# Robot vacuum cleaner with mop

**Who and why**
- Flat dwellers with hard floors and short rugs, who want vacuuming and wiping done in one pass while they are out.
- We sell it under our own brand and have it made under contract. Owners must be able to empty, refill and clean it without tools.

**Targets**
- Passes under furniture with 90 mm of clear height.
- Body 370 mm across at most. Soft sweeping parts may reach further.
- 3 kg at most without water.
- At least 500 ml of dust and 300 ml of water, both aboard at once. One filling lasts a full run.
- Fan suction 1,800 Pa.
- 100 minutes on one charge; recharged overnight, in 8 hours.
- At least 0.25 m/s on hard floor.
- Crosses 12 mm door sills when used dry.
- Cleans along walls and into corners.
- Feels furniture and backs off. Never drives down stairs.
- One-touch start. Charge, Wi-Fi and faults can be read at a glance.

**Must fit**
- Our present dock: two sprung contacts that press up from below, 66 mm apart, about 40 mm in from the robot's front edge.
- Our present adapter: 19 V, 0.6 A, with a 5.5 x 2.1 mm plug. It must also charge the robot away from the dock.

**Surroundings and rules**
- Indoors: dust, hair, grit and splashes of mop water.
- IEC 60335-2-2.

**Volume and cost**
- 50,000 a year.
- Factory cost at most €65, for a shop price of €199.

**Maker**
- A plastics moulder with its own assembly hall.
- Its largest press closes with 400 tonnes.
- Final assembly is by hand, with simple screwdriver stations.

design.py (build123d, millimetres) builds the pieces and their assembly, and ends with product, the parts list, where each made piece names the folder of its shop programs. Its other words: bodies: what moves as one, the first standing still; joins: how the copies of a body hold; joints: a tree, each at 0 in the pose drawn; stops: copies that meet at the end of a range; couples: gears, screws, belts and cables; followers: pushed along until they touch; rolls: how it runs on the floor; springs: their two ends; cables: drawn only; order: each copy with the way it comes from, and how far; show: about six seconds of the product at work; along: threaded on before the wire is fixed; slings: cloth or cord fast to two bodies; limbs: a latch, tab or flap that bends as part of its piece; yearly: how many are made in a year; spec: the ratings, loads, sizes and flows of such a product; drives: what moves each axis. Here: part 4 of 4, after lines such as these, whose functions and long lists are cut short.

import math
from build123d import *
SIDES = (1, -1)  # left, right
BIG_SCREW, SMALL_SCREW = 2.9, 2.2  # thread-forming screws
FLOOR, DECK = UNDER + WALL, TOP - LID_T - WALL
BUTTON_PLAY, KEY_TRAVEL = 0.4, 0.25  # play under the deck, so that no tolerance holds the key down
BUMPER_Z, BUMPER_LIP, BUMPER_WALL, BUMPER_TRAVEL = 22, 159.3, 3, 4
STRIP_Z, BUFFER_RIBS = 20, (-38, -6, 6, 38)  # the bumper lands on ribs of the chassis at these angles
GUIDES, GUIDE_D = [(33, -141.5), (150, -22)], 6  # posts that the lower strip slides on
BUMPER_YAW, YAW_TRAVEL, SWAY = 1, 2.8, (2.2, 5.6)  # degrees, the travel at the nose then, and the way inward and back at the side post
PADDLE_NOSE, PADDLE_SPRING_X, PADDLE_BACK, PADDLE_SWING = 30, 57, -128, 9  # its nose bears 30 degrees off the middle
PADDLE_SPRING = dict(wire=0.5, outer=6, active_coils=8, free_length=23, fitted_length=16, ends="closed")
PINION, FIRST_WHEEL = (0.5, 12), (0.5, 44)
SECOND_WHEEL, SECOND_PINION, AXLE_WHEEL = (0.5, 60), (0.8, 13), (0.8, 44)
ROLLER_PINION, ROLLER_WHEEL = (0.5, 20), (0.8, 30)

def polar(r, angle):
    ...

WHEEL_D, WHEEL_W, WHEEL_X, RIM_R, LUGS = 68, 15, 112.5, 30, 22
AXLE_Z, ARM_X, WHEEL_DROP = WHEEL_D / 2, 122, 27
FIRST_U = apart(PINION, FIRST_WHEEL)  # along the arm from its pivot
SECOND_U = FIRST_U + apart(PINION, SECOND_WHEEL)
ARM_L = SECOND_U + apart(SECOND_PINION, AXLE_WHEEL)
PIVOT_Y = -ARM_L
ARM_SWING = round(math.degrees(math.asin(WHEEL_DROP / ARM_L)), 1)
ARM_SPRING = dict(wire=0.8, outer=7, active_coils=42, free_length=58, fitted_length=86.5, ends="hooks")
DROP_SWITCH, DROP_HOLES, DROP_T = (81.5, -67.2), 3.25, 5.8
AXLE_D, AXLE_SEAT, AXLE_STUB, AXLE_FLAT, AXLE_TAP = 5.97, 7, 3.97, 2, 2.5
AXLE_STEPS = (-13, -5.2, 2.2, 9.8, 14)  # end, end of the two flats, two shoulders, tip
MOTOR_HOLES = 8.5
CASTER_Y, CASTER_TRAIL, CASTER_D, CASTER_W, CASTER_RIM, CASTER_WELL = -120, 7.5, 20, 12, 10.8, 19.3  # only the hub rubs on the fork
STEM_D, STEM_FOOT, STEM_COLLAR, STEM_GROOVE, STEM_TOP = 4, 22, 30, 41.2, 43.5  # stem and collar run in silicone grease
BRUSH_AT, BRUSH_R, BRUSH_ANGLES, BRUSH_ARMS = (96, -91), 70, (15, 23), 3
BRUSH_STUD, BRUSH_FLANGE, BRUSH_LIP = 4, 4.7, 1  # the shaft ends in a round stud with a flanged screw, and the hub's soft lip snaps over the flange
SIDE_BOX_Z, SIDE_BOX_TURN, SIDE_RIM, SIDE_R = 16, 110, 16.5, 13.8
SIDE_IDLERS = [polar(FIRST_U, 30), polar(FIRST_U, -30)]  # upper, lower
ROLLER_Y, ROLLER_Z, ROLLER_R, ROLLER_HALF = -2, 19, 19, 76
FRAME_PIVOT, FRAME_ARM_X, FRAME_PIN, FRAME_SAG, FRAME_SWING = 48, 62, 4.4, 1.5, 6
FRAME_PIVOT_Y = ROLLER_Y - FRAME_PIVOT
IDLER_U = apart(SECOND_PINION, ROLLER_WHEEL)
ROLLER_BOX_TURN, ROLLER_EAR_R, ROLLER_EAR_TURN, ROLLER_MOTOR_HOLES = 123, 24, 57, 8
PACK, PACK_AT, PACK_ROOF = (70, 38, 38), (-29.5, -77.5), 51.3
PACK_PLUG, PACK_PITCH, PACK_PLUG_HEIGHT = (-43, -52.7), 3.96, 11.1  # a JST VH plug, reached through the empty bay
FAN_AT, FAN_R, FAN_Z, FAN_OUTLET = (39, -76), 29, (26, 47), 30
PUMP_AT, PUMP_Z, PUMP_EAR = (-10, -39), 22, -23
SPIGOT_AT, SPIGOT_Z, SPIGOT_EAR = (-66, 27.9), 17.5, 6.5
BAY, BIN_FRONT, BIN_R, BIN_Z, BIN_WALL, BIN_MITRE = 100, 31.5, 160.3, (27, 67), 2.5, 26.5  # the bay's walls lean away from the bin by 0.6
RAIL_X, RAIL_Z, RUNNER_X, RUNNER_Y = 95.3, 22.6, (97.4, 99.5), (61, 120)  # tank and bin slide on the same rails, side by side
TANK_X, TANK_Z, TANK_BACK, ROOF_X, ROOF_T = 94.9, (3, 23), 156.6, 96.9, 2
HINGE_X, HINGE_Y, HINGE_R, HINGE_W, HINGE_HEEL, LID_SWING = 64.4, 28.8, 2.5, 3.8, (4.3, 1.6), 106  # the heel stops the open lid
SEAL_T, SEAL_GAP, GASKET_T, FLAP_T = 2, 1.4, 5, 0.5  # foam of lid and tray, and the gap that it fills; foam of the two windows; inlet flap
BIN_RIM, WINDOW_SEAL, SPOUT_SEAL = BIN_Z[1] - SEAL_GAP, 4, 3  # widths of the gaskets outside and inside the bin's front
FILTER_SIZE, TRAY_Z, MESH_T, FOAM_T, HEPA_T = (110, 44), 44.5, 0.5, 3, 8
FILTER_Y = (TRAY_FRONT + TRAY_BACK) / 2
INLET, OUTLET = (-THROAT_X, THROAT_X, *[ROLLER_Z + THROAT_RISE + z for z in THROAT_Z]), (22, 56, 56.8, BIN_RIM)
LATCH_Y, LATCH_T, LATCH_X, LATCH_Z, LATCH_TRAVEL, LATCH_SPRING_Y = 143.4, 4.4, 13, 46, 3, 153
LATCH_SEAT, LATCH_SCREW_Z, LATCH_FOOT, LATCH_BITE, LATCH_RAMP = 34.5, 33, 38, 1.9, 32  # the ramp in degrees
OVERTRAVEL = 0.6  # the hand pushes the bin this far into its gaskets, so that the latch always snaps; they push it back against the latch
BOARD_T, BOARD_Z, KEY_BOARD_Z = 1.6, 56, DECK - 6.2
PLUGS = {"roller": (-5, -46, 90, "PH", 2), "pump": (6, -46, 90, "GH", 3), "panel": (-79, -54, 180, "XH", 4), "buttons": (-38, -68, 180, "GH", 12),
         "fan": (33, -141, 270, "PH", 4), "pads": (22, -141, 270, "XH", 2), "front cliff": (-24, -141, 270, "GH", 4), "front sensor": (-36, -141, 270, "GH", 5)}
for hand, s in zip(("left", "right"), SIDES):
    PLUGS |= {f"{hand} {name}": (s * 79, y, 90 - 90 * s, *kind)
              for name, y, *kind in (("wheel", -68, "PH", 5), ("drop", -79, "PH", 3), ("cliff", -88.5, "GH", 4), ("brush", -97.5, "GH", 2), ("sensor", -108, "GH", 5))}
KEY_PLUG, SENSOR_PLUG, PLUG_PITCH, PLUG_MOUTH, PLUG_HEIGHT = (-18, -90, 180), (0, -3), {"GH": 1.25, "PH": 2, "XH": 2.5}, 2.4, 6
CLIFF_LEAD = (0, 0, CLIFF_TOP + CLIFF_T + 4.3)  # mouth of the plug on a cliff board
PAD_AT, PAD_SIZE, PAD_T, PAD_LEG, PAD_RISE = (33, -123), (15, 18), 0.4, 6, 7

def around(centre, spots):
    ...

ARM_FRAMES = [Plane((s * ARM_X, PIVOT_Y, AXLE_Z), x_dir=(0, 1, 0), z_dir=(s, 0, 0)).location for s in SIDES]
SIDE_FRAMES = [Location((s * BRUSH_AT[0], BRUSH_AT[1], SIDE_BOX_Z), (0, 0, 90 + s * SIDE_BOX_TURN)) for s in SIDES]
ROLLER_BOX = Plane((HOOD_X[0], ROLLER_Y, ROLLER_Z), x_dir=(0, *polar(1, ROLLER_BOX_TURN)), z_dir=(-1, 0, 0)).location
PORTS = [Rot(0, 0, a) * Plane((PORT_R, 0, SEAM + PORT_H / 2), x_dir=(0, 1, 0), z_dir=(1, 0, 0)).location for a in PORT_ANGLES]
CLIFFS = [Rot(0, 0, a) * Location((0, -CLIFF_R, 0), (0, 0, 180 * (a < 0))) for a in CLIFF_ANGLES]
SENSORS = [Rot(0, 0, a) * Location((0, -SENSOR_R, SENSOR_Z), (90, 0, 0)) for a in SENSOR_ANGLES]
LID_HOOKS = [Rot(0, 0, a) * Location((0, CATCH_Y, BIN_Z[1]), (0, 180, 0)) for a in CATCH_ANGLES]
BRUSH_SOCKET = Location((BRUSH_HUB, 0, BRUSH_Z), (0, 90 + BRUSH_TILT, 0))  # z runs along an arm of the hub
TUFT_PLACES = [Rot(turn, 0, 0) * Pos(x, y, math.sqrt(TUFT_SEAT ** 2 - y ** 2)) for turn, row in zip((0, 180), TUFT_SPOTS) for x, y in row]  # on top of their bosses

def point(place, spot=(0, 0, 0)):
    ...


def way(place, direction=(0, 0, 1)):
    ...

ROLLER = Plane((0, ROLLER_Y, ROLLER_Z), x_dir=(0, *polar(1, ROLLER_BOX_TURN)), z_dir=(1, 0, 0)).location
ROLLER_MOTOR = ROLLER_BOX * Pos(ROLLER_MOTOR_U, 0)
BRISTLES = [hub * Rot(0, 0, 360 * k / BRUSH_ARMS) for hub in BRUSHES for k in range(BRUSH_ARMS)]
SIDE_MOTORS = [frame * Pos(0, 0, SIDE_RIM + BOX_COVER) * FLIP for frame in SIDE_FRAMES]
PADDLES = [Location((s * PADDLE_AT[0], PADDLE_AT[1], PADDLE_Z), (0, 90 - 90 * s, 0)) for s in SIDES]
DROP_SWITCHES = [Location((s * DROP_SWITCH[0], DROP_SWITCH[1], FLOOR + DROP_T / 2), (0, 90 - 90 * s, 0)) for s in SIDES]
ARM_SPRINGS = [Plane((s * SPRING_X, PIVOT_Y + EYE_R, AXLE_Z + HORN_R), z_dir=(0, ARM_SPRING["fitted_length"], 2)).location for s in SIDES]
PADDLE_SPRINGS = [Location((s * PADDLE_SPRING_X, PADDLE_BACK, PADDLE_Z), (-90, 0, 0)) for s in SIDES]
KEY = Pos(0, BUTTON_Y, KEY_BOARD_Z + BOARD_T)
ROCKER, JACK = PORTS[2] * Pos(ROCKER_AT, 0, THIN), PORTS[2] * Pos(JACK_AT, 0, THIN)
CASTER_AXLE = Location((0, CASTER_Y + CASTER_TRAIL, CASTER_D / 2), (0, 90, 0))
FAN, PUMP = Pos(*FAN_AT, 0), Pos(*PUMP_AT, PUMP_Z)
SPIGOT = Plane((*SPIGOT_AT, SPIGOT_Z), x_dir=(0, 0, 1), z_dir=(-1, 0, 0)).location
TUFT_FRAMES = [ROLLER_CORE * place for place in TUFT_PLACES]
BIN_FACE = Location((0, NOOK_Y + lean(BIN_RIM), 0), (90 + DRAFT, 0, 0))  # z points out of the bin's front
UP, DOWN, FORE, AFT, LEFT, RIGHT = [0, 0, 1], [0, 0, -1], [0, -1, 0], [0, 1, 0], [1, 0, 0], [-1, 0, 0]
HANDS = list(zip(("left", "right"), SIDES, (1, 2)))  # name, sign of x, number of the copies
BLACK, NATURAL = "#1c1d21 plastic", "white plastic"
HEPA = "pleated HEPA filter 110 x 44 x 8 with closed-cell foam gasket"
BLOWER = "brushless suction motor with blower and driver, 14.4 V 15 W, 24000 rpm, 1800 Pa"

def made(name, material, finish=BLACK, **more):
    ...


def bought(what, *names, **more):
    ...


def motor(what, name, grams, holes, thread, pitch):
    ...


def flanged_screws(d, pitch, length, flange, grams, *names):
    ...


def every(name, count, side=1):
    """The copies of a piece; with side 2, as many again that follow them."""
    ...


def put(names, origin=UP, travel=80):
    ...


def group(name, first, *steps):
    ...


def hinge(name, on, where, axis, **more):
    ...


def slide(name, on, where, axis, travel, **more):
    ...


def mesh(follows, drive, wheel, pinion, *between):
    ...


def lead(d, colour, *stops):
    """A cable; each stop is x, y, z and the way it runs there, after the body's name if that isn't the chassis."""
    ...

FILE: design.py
def plug(name, pin=None):
    """The stop at which a cable enters one of the main board's plugs, or a wire one of its pins."""
    x, y, turn, series, pins = PLUGS[name]
    aside = (pin - (pins + 1) / 2) * PLUG_PITCH[series] if pin else 0
    return *around((x, y), [polar(aside, turn + 90)])[0], BOARD_Z + BOARD_T + PLUG_MOUTH, [round(v) for v in (*polar(-1, turn), 0)]


def round_edge(name, pin=None, radius=4.8):
    """The stops of a lead that comes from under the main board, and round its edge into a plug."""
    x, y, z, (dx, dy, _) = mouth = plug(name, pin)
    return (x, y, z - 2 * radius, (-dx, -dy, 0)), (x - radius * dx, y - radius * dy, z - radius, UP), mouth


PIECES = {}
for abs_piece in ("Chassis", "Top shell", "Battery door", "Bottom cover", "Grille", "Switch panel", "Bumper", "Bumper strip", "Left arm", "Right arm", "Arm cover", "Encoder cap",
                  "Wheel", "Side cover", "Brush frame", "Roller case", "Roller cover", "Roller core", "Roller socket", "Guard", "Throat plate", "Duct floor", "Duct hood", "Filter tray", "Cliff housing"):
    PIECES |= made(abs_piece, "ABS")
for acetal_piece in ("Pivot cap", "First gear", "Axle gear", "Roller gear", "Roller pinion", "Keeper", "Bearing block", "Air spigot"):
    PIECES |= made(acetal_piece, "acetal (POM)", NATURAL)
for nylon_piece in ("Pinion", "Second gear", "Brush gear", "Roller end", "Caster wheel"):
    PIECES |= made(nylon_piece, "PA6", "#d9d2bd plastic")
for smoked_piece in ("Bin", "Bin lid", "Tank", "Tank roof"):
    PIECES |= made(smoked_piece, "ABS", "#3a3d44 plastic")
for board_piece in ("Main board", "Button board", "Sensor board", "Cliff board"):
    PIECES |= made(board_piece, "FR4", "green plastic")
for spring_piece in ("Arm spring", "Paddle spring", "Latch spring"):
    PIECES |= made(spring_piece, "stainless steel 304", "stainless steel")
for foam_piece in ("Battery pad", "Fan gasket", "Exhaust gasket", "Inlet gasket", "Outlet gasket", "Tray gasket", "Lid seal", "Foam filter"):
    PIECES |= made(foam_piece, "foam", "dark grey foam")
PIECES |= (
    made("Lid", "acrylic", "#20222b plastic") | made("Button", "ABS", "#6e7175 plastic") | made("Light guide", "PC", "clear")
    | made("Bumper window", "PC", "#232228 plastic") | made("Cliff window", "PC", "clear") | made("Bellows", "silicone", "black rubber", flexible=True) | made("Buffer strip", "rubber", "black rubber")
    | made("Floor lip", "rubber", "grey rubber") | made("Inlet flap", "rubber", "grey rubber") | made("Tyre", "TPE", "grey rubber") | made("Roller blades", "TPE", "grey rubber") | made("Brush hub", "TPU") | made("Caster fork", "acetal (POM)")
    | made("Side case", "acetal (POM)") | made("Latch", "acetal (POM)", "#6e7175 plastic") | made("Fill plug", "silicone", "grey rubber") | made("Felt washer", "felt", "grey felt")
    | made("Filter mesh", "fabric", "white fabric") | made("Cloth", "fabric", "#7f9db5 fabric") | made("Charging pad", "brass C260", "nickel", set=True)
    | made("Paddle", "acetal (POM)")  # carbon black, so that its flag stops the light gate's infrared
    | made("Axle", "free-cutting steel 11SMnPb30", "nickel", threads=[{"male": False, "d": AXLE_TAP, "pitch": 0.45, "from": [0, 0, AXLE_STEPS[0]], "to": [0, 0, AXLE_STEPS[0] + 6]}])
    | made("Caster stem", "cold-heading steel C10C", "zinc steel") | made("Clamp frame", "stainless steel 430", "stainless steel")
    | bought("TAPPING 2.9x9.5", "Shell screw", "Board screw", "Keeper screw", "Fan screw", "Duct screw", "Pump screw")
    | bought("TAPPING 2.9x16", "Pivot screw") | bought("TAPPING 2.9x22", "Roller case screw")
    | bought("TAPPING 2.2x9.5", "Arm screw", "Side case screw", "Roller cover screw", "Throat screw")
    | bought("TAPPING 2.2x6.5", "Button board screw", "Cover screw", "Bumper screw", "Cliff screw", "Spigot screw", "Clamp screw")
    | flanged_screws(BIG_SCREW, 1.1, 6.5, 12, 1.3, "Guide screw") | flanged_screws(BIG_SCREW, 1.1, 9.5, 8, 0.9, "Latch screw")
    | flanged_screws(SMALL_SCREW, 0.8, 6.5, 8, 0.6, "Spring screw", "Drop switch screw")
    | flanged_screws(SMALL_SCREW, 0.8, 6.5, BRUSH_FLANGE, 0.4, "Brush screw")
    # Machine screws go in with a locking patch.
    | bought("ISO7045 M3x5", "Wheel motor screw") | bought("ISO7045 M2.5x5", "Roller motor screw") | bought("ISO7045 M2.5x6", "Wheel screw")
    | bought("ISO7045 M2x4", "Side motor screw")
    | bought("stainless pin 2 x 8, knurled at one end", "Lid pin", material="stainless steel", finish="stainless steel", grams=0.2)
    | bought("hardened pin 2 x 16, knurled at one end", "Roller gear pin", material="steel", finish="steel", grams=0.4)
    | bought("ISO2338 2x14", "Arm gear pin") | bought("ISO2338 2x18", "Second gear pin", "Side gear pin")
    | bought("stainless pin 3 x 18, knurled at one end", "Caster pin", material="stainless steel", finish="stainless steel", grams=1)
    | bought("DIN6799 3.2", "Caster clip") | bought("MAGNET 10x5", "Magnet") | bought("JACK 5.5x2.1", "Charging socket") | bought("ISO4035 M8x1", "Socket nut")
    | bought("sintered bronze bush 6 x 10 x 6", "Bush", material="sintered bronze", finish="bronze", grams=2)
    | bought("sintered bronze bush 4 x 8 x 4", "Outer bush", material="sintered bronze", finish="bronze", grams=1)
    | motor("brushed DC motor 370 with Hall encoder and knurled shaft, 12 V 3 W, 6000 rpm, 2.5 mN m, stall 17 mN m", "Wheel motor", 58, MOTOR_HOLES, 3, 0.5)
    | motor("brushed DC motor 320 with knurled shaft and suppressor, 12 V 1 W, 8000 rpm, 0.9 mN m, stall 4.5 mN m", "Side motor", 28, MOTOR_HOLES, 2, 0.4)
    | motor("brushed DC motor RS-385 with knurled shaft and suppressor, 12 V 7 W, 9500 rpm, 8 mN m, stall 50 mN m", "Roller motor", 75, ROLLER_MOTOR_HOLES, 2.5, 0.45)
    | bought(BLOWER, "Fan", material="PBT", finish="black plastic", grams=115) | bought(BLOWER, "Impeller", material="PBT", finish=NATURAL, grams=20)
    | bought("micro diaphragm air pump 030, 5 V 0.5 W", "Pump", material="steel", finish="grey plastic", grams=16)
    | bought("lithium-ion battery pack, four 18650 cells, 14.4 V 3500 mAh, with protection board and thermistor", "Battery", material="lithium cells", finish="blue plastic", grams=215)
    | bought("lever microswitch D2F-L, 3 A", "Drop switch", material="PBT", finish="black plastic", grams=0.5)
    | bought("lever microswitch D2F-L, 3 A", "Drop lever", material="stainless steel", finish="stainless steel", grams=0.1)
    | bought("tactile switch 6 x 6 x 5, surface mount, 1.6 N", "Key switch", "Key plunger", material="PA6", finish="black plastic", grams=0.15)
    | bought("rocker switch KCD11, one pole, 3 A", "Main switch", "Rocker", material="PA66", finish="black plastic", grams=1)
    | bought("slotted photo-interrupter ITR9608-F, 5 mm gap", "Light gate", material="PC", finish="black plastic", grams=0.4)
    | bought("bundle of nylon bristles 3 x 56", "Side bristles", material="nylon bristle", finish="#25262a plastic", grams=0.4, flexible=True)
    | bought("tuft of nylon bristles 3 x 12", "Tuft", material="nylon bristle", finish="#8d9096 plastic", grams=0.08, flexible=True)
    | bought(HEPA, "HEPA filter", material="filter paper", finish="white paper", grams=14) | bought(HEPA, "Filter gasket", material="foam", finish="dark grey foam", grams=0.5)
    | bought("silicone umbrella relief valve 9 mm, opens at 2 kPa", "Relief valve", material="silicone", finish="white rubber", grams=0.1)
    | bought("hook-and-loop fastener 16 x 140, self-adhesive hooks and sew-on loops", "Hook tape", "Loop tape", material="nylon fabric", finish="black fabric", grams=0.8)
    | bought("silicone duckbill valve with grommet, 6 mm", "Air socket", material="silicone", finish="white rubber", grams=0.3)
    | bought("felt wick 6 x 4", "Wick", material="felt", finish="white felt", grams=0.1))

TUFTS, CATCHES = every("Tuft", len(TUFT_PLACES)), {"right catch": 6, "left catch": 6}
BODIES = {
    "chassis": ["Chassis-1"],
    "bumper": ["Bumper-1", "Bumper window-1", "Buffer strip-1", "Bumper strip-1", *every("Sensor board", 3), *every("Bumper screw", 4)],
    "caster": ["Caster fork-1", "Caster stem-1", "Caster clip-1", "Caster pin-1"],
    "caster wheel": ["Caster wheel-1"],
    "brush frame": ["Brush frame-1", "Roller case-1", "Roller cover-1", "Roller cover screw-1", "Roller motor-1", "Bush-3", "Bearing block-1", "Guard-1", "Floor lip-1",
                    *every("Roller case screw", 2), *every("Roller motor screw", 2), "Roller gear pin-1", "Second gear pin-3", "Clamp frame-1", *every("Clamp screw", 2)],
    "roller": ["Roller core-1", "Roller blades-1", "Roller socket-1", "Roller end-1", "Roller gear-1", *TUFTS],
    "roller idler": ["Second gear-3"],
    "roller rotor": ["Roller motor shaft-1", "Roller pinion-1"],
    "fan": ["Impeller-1"],
    "bin": ["Bin-1", "Filter tray-1", "Filter mesh-1", "Foam filter-1", "HEPA filter-1", "Filter gasket-1", "Latch spring-1", "Inlet gasket-1", "Tray gasket-1", "Inlet flap-1", *every("Lid pin", 2)],
    "bin lid": ["Bin lid-1", "Magnet-1", "Lid seal-1"],
    "tank": ["Tank-1", "Tank roof-1", "Fill plug-1", "Relief valve-1", "Air socket-1", *every("Wick", 2), *every("Hook tape", 2), *every("Loop tape", 2), "Cloth-1"],
    "latch": ["Latch-1", "Latch screw-1"],
    "main switch": ["Rocker-1"],
    "button": ["Button-1", "Key plunger-1"],
}
BIN_OUT = {"latch": LATCH_TRAVEL, "bin": 145}
JOINTS = [
    {"name": "bumper", "type": "turn-slide", "on": "chassis", "moves": "bumper", "at": [0, GUIDES[0][1], STRIP_Z + 1], "axis": AFT, "about": UP,
     "range": {"slide": [0, BUMPER_TRAVEL], "turn": [-BUMPER_YAW, BUMPER_YAW]}, "after": {"bumper.slide": YAW_TRAVEL}},
    hinge("caster", "chassis", [0, CASTER_Y, STEM_COLLAR], UP),
    hinge("caster wheel", "caster", point(CASTER_AXLE), LEFT),
    hinge("brush frame", "chassis", [0, FRAME_PIVOT_Y, ROLLER_Z], LEFT, range=[-FRAME_SAG, FRAME_SWING], holds_by="load", lifted=True),  # it rides on the roller's bristles
    hinge("roller", "brush frame", point(ROLLER), LEFT),  # sweeps backward, toward the lip and the throat
    hinge("roller idler", "brush frame", point(ROLLER_BOX, (IDLER_U, 0, 7)), LEFT),
    hinge("roller rotor", "brush frame", point(ROLLER_MOTOR), LEFT),
    hinge("fan", "chassis", [*FAN_AT, FAN_Z[0]], UP),
    slide("bin", "chassis", [0, sum(RUNNER_Y) / 2, RAIL_Z], AFT, BIN_OUT["bin"], range=[-OVERTRAVEL, BIN_OUT["bin"]], comes_out=True, after={"latch": LATCH_TRAVEL}, holds_by=["Latch-1", "Top shell-1"]),
    hinge("bin lid", "bin", [0, HINGE_Y, BIN_RIM], LEFT, range=[0, LID_SWING], after=BIN_OUT | CATCHES, holds_by=["Bin lid-1", "Bin-1"]),
    slide("tank", "chassis", [0, sum(RUNNER_Y) / 2, TANK_Z[1]], AFT, 135, range=[-OVERTRAVEL, 135], comes_out=True, after=BIN_OUT, holds_by=["Air socket-1", "Air spigot-1"]),
    slide("latch", "bin", [0, LATCH_Y + LATCH_T / 2, LATCH_Z], DOWN, LATCH_TRAVEL),
    hinge("main switch", "chassis", point(ROCKER, (0, 0, 0.75)), way(ROCKER, (0, -1, 0)), range=[0, 22], holds_by=["Rocker-1", "Main switch-1"]),
    # Below 0 only the button lifts, and the plunger stays in its switch
    slide("button", "chassis", point(KEY, (0, 0, 5)), DOWN, KEY_TRAVEL, range=[-BUTTON_PLAY, KEY_TRAVEL], holds_by=["Key plunger-1", "Key switch-1"]),
]
STOPS = [
    {"joint": "bumper.slide", "at": 0, "between": ["Bumper strip-1", "Chassis-1"]}, {"joint": "bumper.slide", "at": BUMPER_TRAVEL, "between": ["Bumper strip-1", "Chassis-1"]},
    {"joint": "brush frame", "at": -FRAME_SAG, "between": ["Brush frame-1", "Chassis-1"]}, {"joint": "brush frame", "at": FRAME_SWING, "between": ["Brush frame-1", "Top shell-1"]},
    {"joint": "bin", "at": -OVERTRAVEL, "between": ["Bin-1", "Chassis-1"]}, {"joint": "tank", "at": -OVERTRAVEL, "between": ["Tank roof-1", "Chassis-1"]},
    {"joint": "bin lid", "at": LID_SWING, "between": ["Bin lid-1", "Bin-1"]},
    {"joint": "latch", "at": 0, "between": ["Latch screw-1", "Bin-1"]}, {"joint": "latch", "at": LATCH_TRAVEL, "between": ["Latch-1", "Bin-1"]},
    {"joint": "button", "at": -BUTTON_PLAY, "between": ["Button-1", "Top shell-1"]}, {"joint": "button", "at": KEY_TRAVEL, "between": ["Key plunger-1", "Key switch-1"]},
]
COUPLES = [mesh("roller idler", "roller", ROLLER_WHEEL, SECOND_PINION, "Second gear-3", "Roller gear-1"),
           mesh("roller rotor", "roller idler", SECOND_WHEEL, ROLLER_PINION, "Roller pinion-1", "Second gear-3")]
# Roller: 8 mN m x 6.9 x 0.85. Wheels: 2.5 mN m x 62 x 0.73. Side brushes: 0.9 mN m x 49 x 0.73. The peaks are those of the current limits.
DRIVES = [{"joint": "roller", "by": ["Roller motor-1", "Roller motor shaft-1"], "rated": 0.045, "peak": 0.11, "speed": 6900},
          {"joint": "fan", "by": ["Fan-1", "Impeller-1"], "rated": 0.0047, "peak": 0.008, "speed": 144000}]
SPRINGS = [{"copy": "Latch spring-1", "from": ["bin", [0, LATCH_SPRING_Y, LATCH_SEAT]], "to": ["latch", [0, LATCH_SPRING_Y, LATCH_Z]]}]
FOLLOWERS = []
JOINS = [
    ["Lid-1", "Top shell-1", "glue"], ["Main switch-1", "Switch panel-1", "snap"], ["Battery pad-1", "Chassis-1", "glue"], ["Key switch-1", "Button board-1", "solder"],
    ["Bumper window-1", "Bumper-1", "glue"], ["Buffer strip-1", "Bumper-1", "glue"], ["Caster stem-1", "Caster fork-1", "press"], ["Caster pin-1", "Caster fork-1", "press"],
    ["Bush-3", "Roller case-1", "press"], ["Second gear pin-3", "Roller case-1", "press"], ["Roller gear pin-1", "Roller cover-1", "press"],
    ["Roller pinion-1", "Roller motor shaft-1", "press"], ["Roller end-1", "Roller core-1", "press"], ["Roller socket-1", "Roller core-1", "press"], ["Roller blades-1", "Roller core-1", "overmould"],
    ["Exhaust gasket-1", "Duct floor-1", "glue"], ["Guard-1", "Brush frame-1", "snap"], ["Floor lip-1", "Guard-1", "glue"],
    ["Duct hood-1", "Duct floor-1", "weld"], ["Fan gasket-1", "Fan-1", "glue"], ["Tank roof-1", "Tank-1", "weld"], ["Fill plug-1", "Tank roof-1", "press"],
    ["Air socket-1", "Tank-1", "press"], ["Relief valve-1", "Tank roof-1", "press"], ["Magnet-1", "Bin lid-1", "glue"], ["Lid seal-1", "Bin lid-1", "glue"],
    ["Inlet gasket-1", "Bin-1", "glue"], ["Outlet gasket-1", "Duct hood-1", "glue"], ["Inlet flap-1", "Bin-1", "glue"], ["Tray gasket-1", "Filter tray-1", "glue"],
    *[[copy, "Roller core-1", "press"] for copy in TUFTS],  # a wire staple anchors each tuft
    *[[copy, "Tank-1", "press"] for copy in every("Wick", 2)], *[[copy, "Bumper window-1", "glue"] for copy in every("Sensor board", 3)],
    *[[board, housing, "glue"] for board, housing in zip(every("Cliff board", 3), every("Cliff housing", 3))],
    *[[pane, f"Cliff housing-{n}", "glue"] for n in (1, 2, 3) for pane in every("Cliff window", 2, n)],
    *[[copy, "Tank-1", "glue"] for copy in every("Hook tape", 2)], *[[copy, "Cloth-1", "sew"] for copy in every("Loop tape", 2)],  # the hooks hold the cloth fast until it is peeled off
    *[[copy, "Bin-1", "press"] for copy in every("Lid pin", 2)],
]
DRIVE_STEPS, BRUSH_STEPS = [], []
for hand, s, n in HANDS:
    arm, box, out, inward, case = ARM_FRAMES[n - 1], SIDE_FRAMES[n - 1], [s, 0, 0], [-s, 0, 0], f"{hand.title()} arm-1"
    pinion_copy, upper, lower, bristles = f"Pinion-{n + 2}", f"First gear-{n + 2}", f"First gear-{n + 4}", every("Side bristles", BRUSH_ARMS, n)
    arm_pins = [f"Arm gear pin-{n}", f"Second gear pin-{n}"]
    BODIES |= {
        f"{hand} arm": [case, f"Arm cover-{n}", f"Wheel motor-{n}", f"Encoder cap-{n}", f"Bush-{n}", f"Outer bush-{n}", *every("Arm screw", 3, n), *every("Wheel motor screw", 2, n), *arm_pins],
        f"{hand} wheel": [f"Wheel-{n}", f"Tyre-{n}", f"Axle-{n}", f"Axle gear-{n}", f"Wheel screw-{n}"],
        f"{hand} second gear": [f"Second gear-{n}"], f"{hand} first gear": [f"First gear-{n}"], f"{hand} wheel rotor": [f"Wheel motor shaft-{n}", f"Pinion-{n}"],
        f"{hand} brush": [f"Brush hub-{n}", f"Brush gear-{n}", f"Brush screw-{n}", f"Felt washer-{n}", *bristles],
        f"{hand} lower idler": [lower], f"{hand} upper idler": [upper], f"{hand} brush rotor": [f"Side motor shaft-{n}", pinion_copy],
        f"{hand} paddle": [f"Paddle-{n}"], f"{hand} drop switch": [f"Drop lever-{n}"],
    }
    JOINTS += [
        hinge(f"{hand} arm", "chassis", point(arm), RIGHT, range=[0, ARM_SWING], lifted=True),
        *[hinge(f"{hand} {name}", f"{hand} arm", point(arm, (u, 0, z)), LEFT) for name, u, z in (("wheel", ARM_L, WHEEL_X - ARM_X), ("second gear", SECOND_U, 7), ("first gear", FIRST_U, 7), ("wheel rotor", 0, 0))],
        *[hinge(f"{hand} {name}", "chassis", point(box, (*spot, z)), [0, 0, -s]) for name, spot, z in (("brush", (0, 0), 0), ("lower idler", SIDE_IDLERS[1], 6), ("upper idler", SIDE_IDLERS[0], 10), ("brush rotor", (0, 0), SIDE_RIM))],
        hinge(f"{hand} paddle", "chassis", point(PADDLES[n - 1]), [0, 0, s], range=[0, PADDLE_SWING]),
        hinge(f"{hand} drop switch", "chassis", point(DROP_SWITCHES[n - 1], (-5.4, 5.3, 0)), [0, 0, -s], range=[0, 11.7]),
    ]
    STOPS += [{"joint": f"{hand} arm", "at": 0, "between": [case, "Top shell-1"]}, {"joint": f"{hand} arm", "at": ARM_SWING, "between": [case, "Chassis-1"]}]
    COUPLES += [
        mesh(f"{hand} second gear", f"{hand} wheel", AXLE_WHEEL, SECOND_PINION, f"Second gear-{n}", f"Axle gear-{n}"),
        mesh(f"{hand} first gear", f"{hand} second gear", SECOND_WHEEL, PINION, f"First gear-{n}", f"Second gear-{n}"),
        mesh(f"{hand} wheel rotor", f"{hand} first gear", FIRST_WHEEL, PINION, f"Pinion-{n}", f"First gear-{n}"),
        mesh(f"{hand} lower idler", f"{hand} brush", FIRST_WHEEL, PINION, lower, f"Brush gear-{n}"),
        mesh(f"{hand} upper idler", f"{hand} lower idler", FIRST_WHEEL, PINION, upper, lower),
        mesh(f"{hand} brush rotor", f"{hand} upper idler", FIRST_WHEEL, PINION, pinion_copy, upper),
    ]
    DRIVES += [{"joint": f"{hand} wheel", "by": [f"Wheel motor-{n}", f"Wheel motor shaft-{n}"], "rated": 0.11, "peak": 0.35, "speed": 510},
               {"joint": f"{hand} brush", "by": [f"Side motor-{n}", f"Side motor shaft-{n}"], "rated": 0.03, "peak": 0.1, "speed": 800}]
    FOLLOWERS += [{"joint": f"{hand} paddle", "between": [f"Paddle-{n}", "Bumper-1"], "toward": -1},
                  {"joint": f"{hand} drop switch", "between": [f"Drop lever-{n}", f"Encoder cap-{n}"], "toward": -1}]
    SPRINGS += [{"copy": f"Arm spring-{n}", "from": [f"{hand} arm", point(ARM_SPRINGS[n - 1])], "to": ["chassis", point(ARM_SPRINGS[n - 1], (0, 0, ARM_SPRING["fitted_length"]))]},
                {"copy": f"Paddle spring-{n}", "from": [f"{hand} paddle", point(PADDLE_SPRINGS[n - 1])], "to": ["chassis", point(PADDLE_SPRINGS[n - 1], (0, 0, PADDLE_SPRING["fitted_length"]))]}]
    JOINS += [[f"Bush-{n}", case, "press"], [f"Outer bush-{n}", f"Arm cover-{n}", "press"], [f"Encoder cap-{n}", case, "press"], [f"Pinion-{n}", f"Wheel motor shaft-{n}", "press"],
              [f"Axle gear-{n}", f"Axle-{n}", "press"], [f"Tyre-{n}", f"Wheel-{n}", "overmould"], [pinion_copy, f"Side motor shaft-{n}", "press"],
              [f"Charging pad-{n}", "Chassis-1", "stake"], [f"Light gate-{n}", "Main board-1", "solder"],
              *[[pin, case, "press"] for pin in arm_pins], *[[pin, f"Side case-{n}", "press"] for pin in every("Side gear pin", 2, n)],
              *[[f"Brush hub-{n}", bundle, "overmould"] for bundle in bristles], [f"Brush hub-{n}", f"Brush screw-{n}", "snap"]]
    DRIVE_STEPS += [
        group(f"{hand} brush motor", f"Side cover-{n}", put([f"Side motor-{n}", f"Side motor shaft-{n}"], UP, 30), put(every("Side motor screw", 2, n), DOWN, 20), put(pinion_copy, DOWN, 20)),
        put(f"Side case-{n}"), put(every("Side gear pin", 2, n)), put(f"Brush gear-{n}"), put(lower), put(upper), put(f"@{hand} brush motor"), put(every("Side case screw", 3, n)),
        group(f"{hand} axle", f"Axle-{n}", put(f"Axle gear-{n}", out, 20)),
        group(f"{hand} arm cover", f"Arm cover-{n}", put(f"Outer bush-{n}", inward, 20)),
        group(f"{hand} tyred wheel", f"Wheel-{n}", put(f"Tyre-{n}", out, 20)),  # moulded on, not pushed on
        group(f"{hand} wheel module", case, put(f"Bush-{n}", out, 30), put([f"Wheel motor-{n}", f"Wheel motor shaft-{n}"], inward, 50), put(every("Wheel motor screw", 2, n), out, 30),
              put(f"Pinion-{n}", out, 20), put(arm_pins, out, 20), put(f"First gear-{n}", out, 20), put(f"@{hand} axle", out, 40), put(f"Second gear-{n}", out, 20),
              put(f"@{hand} arm cover", out, 20), put(every("Arm screw", 3, n), out, 20), put(f"@{hand} tyred wheel", inward, 45), put(f"Wheel screw-{n}", inward, 40), put(f"Encoder cap-{n}", inward, 20)),
        put([f"Drop switch-{n}", f"Drop lever-{n}"]), put(f"Drop switch screw-{n}"),
        put(f"@{hand} wheel module"), put(f"Pivot cap-{n}"), put(every("Pivot screw", 2, n)), put(f"Arm spring-{n}"), put(f"Spring screw-{n}"),
    ]
    BRUSH_STEPS += [group(f"{hand} side brush", f"Brush hub-{n}", *[put(bundle, way(BRISTLES[BRUSH_ARMS * (n - 1) + k] * BRUSH_SOCKET), 20) for k, bundle in enumerate(bristles)]),  # moulded in
                    put(f"Brush screw-{n}", DOWN, 30), put(f"Felt washer-{n}", DOWN, 30), put(f"@{hand} side brush", DOWN, 30)]

ORDER = [
    {"put": ["Chassis-1"]}, put(every("Charging pad", 2), DOWN, 20),
    *[group(f"cliff sensor {n}", f"Cliff housing-{n}", put(every("Cliff window", 2, n), DOWN, 10), put(f"Cliff board-{n}", UP, 10)) for n in (1, 2, 3)],
    *[put(f"@cliff sensor {n}") for n in (1, 2, 3)], put(every("Cliff screw", 3)),
    put("Air spigot-1"), put("Spigot screw-1"), put("Pump-1"), put("Pump screw-1"),
    group("caster", "Caster fork-1", put("Caster stem-1", UP, 20), put("Caster wheel-1", DOWN, 30), put("Caster pin-1", LEFT, 40)),
    put("@caster", DOWN, 50), put("Caster clip-1", RIGHT, 10),
    put("Bumper strip-1"), put(every("Guide screw", 4)),
    *DRIVE_STEPS,
    group("roller cover", "Roller cover-1", put("Roller gear pin-1", LEFT, 20)),
    group("roller drive", "Roller case-1", put("Bush-3", RIGHT, 30), put(["Roller motor-1", "Roller motor shaft-1"], LEFT, 30), put(every("Roller motor screw", 2), RIGHT, 30), put("Roller pinion-1", RIGHT, 20),
          put("Second gear pin-3", RIGHT, 20), put("Roller gear-1", RIGHT, 30), put("Second gear-3", RIGHT, 20), put("@roller cover", RIGHT, 20), put("Roller cover screw-1", RIGHT, 20)),
    group("bellows", "Clamp frame-1", put("Bellows-1", AFT, 25)),  # its soft flanges are folded through the clamp frame and the throat plate
    group("brush frame", "Brush frame-1", put("@roller drive", RIGHT, 50), put(every("Roller case screw", 2), RIGHT, 30), put("@bellows", AFT, 10), put(every("Clamp screw", 2), AFT, 30)),
    put("@brush frame"), put(every("Keeper", 2)), put(every("Keeper screw", 2)),
    put("Throat plate-1", AFT, 130), put(every("Throat screw", 2)), put("Clamp frame-2", AFT, 130), put(every("Clamp screw", 2, 2), AFT, 130),
    put(["Fan-1", "Impeller-1"]), put(every("Fan screw", 2)), put("Fan gasket-1"), put(every("Paddle", 2)), put(every("Paddle spring", 2)),
    group("duct", "Duct floor-1", put("Duct hood-1", UP, 20), put("Exhaust gasket-1", FORE, 10), put("Outlet gasket-1", AFT, 10)), put("@duct"), put(every("Duct screw", 2)),
    group("main board", "Main board-1", put(every("Light gate", 2), DOWN, 20)), put("@main board"), put(every("Board screw", 4)),
    group("tank", "Tank-1", put(every("Wick", 2), DOWN, 15), put("Air socket-1", FORE, 15), put("Tank roof-1", UP, 15), put("Fill plug-1", UP, 20), put("Relief valve-1", UP, 10),
          *[put([f"Hook tape-{n}", f"Loop tape-{n}"], DOWN, 10) for n in (1, 2)], put("Cloth-1", DOWN, 10)),
    put("@tank", AFT, 140),
    group("bin lid", "Bin lid-1", put("Magnet-1", DOWN, 20), put("Lid seal-1", DOWN, 25)),
    group("filters", "Filter tray-1", put("Tray gasket-1", FORE, 10), put("Filter mesh-1", UP, 40), put("Foam filter-1", UP, 40), put(["HEPA filter-1", "Filter gasket-1"], UP, 40)),
    group("bin", "Bin-1", {"put": ["Inlet flap-1"], "path": [[0, 3, 0], [0, 0, 40]]}, put("@filters", UP, 40), put("Latch spring-1", UP, 50), put("Latch-1", UP, 40), put("Latch screw-1", DOWN, 30),
          put("@bin lid", UP, 30), put("Lid pin-1", LEFT, 15), put("Lid pin-2", RIGHT, 15), put("Inlet gasket-1", FORE, 10)),
    put("@bin", AFT, 140),
    group("button board", "Button board-1", put(["Key switch-1", "Key plunger-1"], UP, 10)),
    group("switch panel", "Switch panel-1", put(["Main switch-1", "Rocker-1"], way(JACK), 25), put("Charging socket-1", way(JACK), 25), put("Socket nut-1", way(JACK, DOWN), 20)),
    put("@switch panel"), put(every("Grille", 2)),
    group("top", "Top shell-1", put("Lid-1", UP, 10), put("Button-1", DOWN, 50), put(every("Light guide", 3), DOWN, 50), put("@button board", DOWN, 50),
          put(every("Button board screw", 6), DOWN, 50)),
    put("@top"), put(every("Shell screw", 6), DOWN, 50),
    group("window", "Bumper window-1", put(every("Sensor board", 3), UP, 20)),
    group("bumper", "Bumper-1", put("@window", FORE, 100), put("Buffer strip-1", FORE, 150)), put("@bumper", FORE, 170), put(every("Bumper screw", 4), DOWN, 30),
    put("Battery pad-1", DOWN, 60), put("Battery-1", DOWN, 60), put("Battery door-1", DOWN, 20), put("Bottom cover-1", DOWN, 20), put(every("Cover screw", 4), DOWN, 20),
    group("roller", "Roller core-1", put("Roller blades-1", LEFT, 150),  # moulded on, not pushed on
          *[put(tuft, way(frame), 15) for tuft, frame in zip(TUFTS, TUFT_FRAMES)], put("Roller socket-1", RIGHT, 15), put("Roller end-1", LEFT, 15), put("Bearing block-1", LEFT, 15)),
    {"put": ["@roller"], "path": [[4.8, 0, 0], [0, 0, -50]]},
    group("guard", "Guard-1", put("Floor lip-1", DOWN, 15)), put("@guard", DOWN, 30),
    *BRUSH_STEPS,
]
# Rails: the pack gives 14.4 V (12 to 16.8), 2.1 A at full suction and 4.8 A with every motor at its peak, through a 10 A plug, a 5 A fuse and a MOSFET.
#   The main switch works that MOSFET's gate, and so cuts every drive. Dock pads or socket bring 19 V 0.6 A to a charger chip,
#   which gives the pack 0.5 A up to 16.8 V and watches its thermistor without the controller.
#   A step-down converter gives 5 V 1 A from pack or dock, and a regulator 3.3 V 0.5 A. Every drive is off while the controller is in reset.
# Wheel motors: an H-bridge each that limits them to 0.5 A, two wires each; their Hall encoders (3.3 V, three cores) share the plug. Drop switches: a plug each.
# Roller motor: an H-bridge that limits it to 2 A. Side brush motors (0.25 A peak): a MOSFET each with a shunt by which the controller limits it. Pump: a MOSFET on 5 V. Two wires each.
# Fan: its own driver, 1.1 A from the pack, with speed input and tachometer: four wires.
# Cliff boards, bumper sensor boards and button board: 3.3 V and the controller's inputs, one cable each. The light gates sit on the main board.
CABLES = [
    *[lead(1.2, colour, (x, FAN_AT[1] - 13.4, 19, FORE), (x, -102, 19, FORE), (x - 3, -122, 38, (0, -1, 1.2)), *round_edge("fan", pin))
      for pin, (x, colour) in enumerate(zip((33, 34.3, 35.6, 36.9), ("red", "black", "blue", "yellow")), 1)],
    lead(1.6, "grey", ("bumper", *point(SENSORS[1], (*SENSOR_PLUG, -PLUG_HEIGHT)), AFT), (0, -136, 49, (0, 1, 0.2)), (-12, -114, 50, RIGHT), (-30, -124, 50.4, (-0.4, -1, 0)),
         *round_edge("front sensor")),  # its loop lets the bumper come off
    lead(1.6, "grey", (*point(CLIFFS[2], CLIFF_LEAD), UP), (-8, -141, 38, (-1, 1, 0.4)), (-19, -132, 45, (-1, 0, 0.6)), *round_edge("front cliff")),
    lead(4, "white", (*point(PUMP, (-13, 0, 15)), UP), (-23, -26, 50, AFT), (-42, 7, 53, (-1, 1, 0)), (-66, SPIGOT_AT[1], 36, DOWN), (*point(SPIGOT, (10, 0, 0)), DOWN)),  # air hose
]
for k, colour in enumerate(("black", "white", "red")):  # the pack's minus, thermistor and plus are 100 long and lie folded in the plug's well
    x = PACK_PLUG[0] + (k - 1) * PACK_PITCH
    CABLES.append(lead(1.8, colour, (x, PACK_AT[1] + PACK[1] / 2, 24, AFT), (x, PACK_PLUG[1], 30, UP), (x, PACK_PLUG[1], BOARD_Z - PACK_PLUG_HEIGHT, UP)))
for pin, s, colour in zip((1, 2), SIDES, ("red", "black")):
    z = 66.8 + s
    CABLES += [
        # Two flat strands of six cores. Their loop is 230 long, so that they are plugged with the shell standing beside the robot.
        lead(1.2, "white", (KEY_PLUG[0], KEY_PLUG[1] + 3 * s, KEY_BOARD_Z + BOARD_T + PLUG_MOUTH, RIGHT), (-24, -78, z, AFT), (-24, 12, z, AFT), (-29, 17, z, RIGHT), (-34, 12, z, FORE),
             (-34, -38, z, FORE), (-48.5 + 2 * s, -59, z - 2, FORE), plug("buttons", 6.5 - 2.5 * s)),
        lead(1.4, colour, ("brush frame", *point(ROLLER_MOTOR, (s * 9.2, 0, -42.8)), LEFT), (-20, -18 + s, 57, (1, 0, 0.1)), (-5 + s, -33, 59.5, FORE), plug("roller", pin)),
        lead(1, colour, (PUMP_AT[0] + 16 + s, PUMP_AT[1], PUMP_Z + 7.75, UP), (6 + s, PUMP_AT[1], 54, UP), plug("pump", 2 - s)),
        lead(1.4, colour, (-s * PAD_AT[0], PAD_AT[1] + 7, FLOOR + PAD_T, UP), (-27 * s, -111, 38, (s, 0, 1)), (22 - 2 * s, -129, 49, (0.2, -1, 0.2)), *round_edge("pads", pin)),
    ]
for pin, (terminal, colour) in enumerate(zip([point(ROCKER, (x, 0, -16.5)) for x in (5, 0)] + [point(JACK, (x, 0, -13)) for x in (2, -2)], ("white", "black", "red", "black"))):
    z = 65.5 - 1.5 * pin  # the four wires of switch and socket run one above the other past the right wheel
    CABLES.append(lead(1.4, colour, (*terminal, way(JACK, DOWN)), (-119, 56, z - 5, (-0.4, -1, 0.5)), (-131, 48, z, RIGHT), (-141.7, 34, z, FORE), (-141.5, -8, z, FORE),
                       (-134, -26 - 2 * pin, 66.5, (1, -1, 0)), plug("panel", pin + 1)))
for hand, s, n in HANDS:
    inward, motor_frame, sensor = (-s, 0, 0), SIDE_MOTORS[n - 1], SENSORS[1 + s]
    CABLES += [
        *[lead(d, colour, *[(f"{hand} arm", s * x, PIVOT_Y + s * aside, AXLE_Z, inward) for x in (86, 82)], (s * 73.5, PIVOT_Y - 7 + s * aside, 43, (0, -0.5, 1)), *round_edge(f"{hand} wheel", pin))
          for d, colour, aside, pin in ((1.6, "grey", -1.7, 2), (1.2, "red", 0.8, 4), (1.2, "black", 2.5, 5))],
        lead(1.6, "grey", (*point(CLIFFS[n - 1], CLIFF_LEAD), UP), (s * 114, -77, 44, (-0.3 * s, 0.3, 1)), (s * 101, -77, 62, (-s, -0.3, 0.2)), plug(f"{hand} cliff")),
        lead(1.6, "grey", ("bumper", *point(sensor, (*SENSOR_PLUG, -PLUG_HEIGHT)), way(sensor, DOWN)), (s * 112.5, -84, 54, (-0.1 * s, -0.3, 1)), (s * 103, -100, 62, (-s, -1, 0)), plug(f"{hand} sensor")),
    ]
    for pin, colour in enumerate(("red", "black")):
        CABLES += [lead(1, colour, (*point(motor_frame, (16.2 * pin - 8.1, 0, -20.5)), UP), plug(f"{hand} brush", 1 + (pin if s < 0 else 1 - pin))),
                   lead(1.2, colour, (s * (DROP_SWITCH[0] - 5.08 * pin), DROP_SWITCH[1] - 3.8, FLOOR + 3.5, UP), (s * (DROP_SWITCH[0] - 1 - 3 * pin), DROP_SWITCH[1] - 5, 36, UP),
                        *round_edge(f"{hand} drop", pin + 1)[1:])]

LIMBS = [{"name": "inlet flap", "of": "Inlet flap-1", "box": [[INLET[0] - 3, INLET[2] - 3, -1], [INLET[1] + 3, INLET[3], 1.5]], "at": point(BIN_FACE, (0, INLET[3], -BIN_WALL - FLAP_T)), "axis": LEFT, "range": [0, 70]}]
for (name, swing), root in zip(CATCHES.items(), LID_HOOKS):
    x, y, z = point(root, (0, 0.9, 0))
    LIMBS.append({"name": name, "of": "Bin lid-1", "box": [[x - 7, y - 5, z - 23], [x + 7, y + 5, z - 0.1]], "at": [x, y, z], "axis": way(root, RIGHT), "range": [0, swing]})

SWEEP = {"left brush": 720, "right brush": 720, "roller": 1800, "fan": 3600}
product = {
    "name": "Robot vacuum cleaner with mop",
    "yearly": 50000,
    "pieces": PIECES,
    "bodies": BODIES,
    "joins": JOINS,
    "joints": JOINTS,
    "stops": STOPS,
    "couples": COUPLES,
    "followers": FOLLOWERS,
    "limbs": LIMBS,
    "slings": [["Bellows-1", "chassis", "brush frame"]],
    "springs": SPRINGS,
    "drives": DRIVES,
    "rolls": {"along": FORE, "wheels": [["left wheel", "Tyre-1"], ["right wheel", "Tyre-2"], ["caster wheel", "Caster wheel-1"]]},
    "cables": CABLES,
    "order": ORDER,
    "show": [
        {"move": {"button": KEY_TRAVEL}, "seconds": 0.3}, {"light": True, "move": {"inlet flap": 70}, "seconds": 0.2},
        {"move": {"button": 0, "roll": 300, **SWEEP}, "seconds": 2.5, "steady": True},
        {"move": {"bumper.slide": BUMPER_TRAVEL}, "seconds": 0.3},
        {"move": {"bumper.slide": 0, "roll": 120, **{joint: 1.5 * turn for joint, turn in SWEEP.items()}}, "seconds": 1.3, "steady": True},
        {"move": {"inlet flap": 0, "latch": LATCH_TRAVEL}, "seconds": 0.3}, {"move": {"bin": 110}, "seconds": 1.1},
    ],
    "spec": {"size": [330, 330, 76], "grams": 2700, "volts": 14.4, "watts": 30, "run_hours": 1.67,
             "flows": [{"of": "air", "in": [0, ROLLER_Y - 15, 8], "out": [0, FILTER_Y, TRAY_Z - 5], "open": {"inlet flap": 70}, "bore": 6},  # from the floor to the filters
                       {"of": "air", "in": [FAN_AT[0], FILTER_Y, 62], "out": point(PORTS[1], (8, 0, -2)), "bore": 6}]},  # from the filters through the fan to the grilles
}
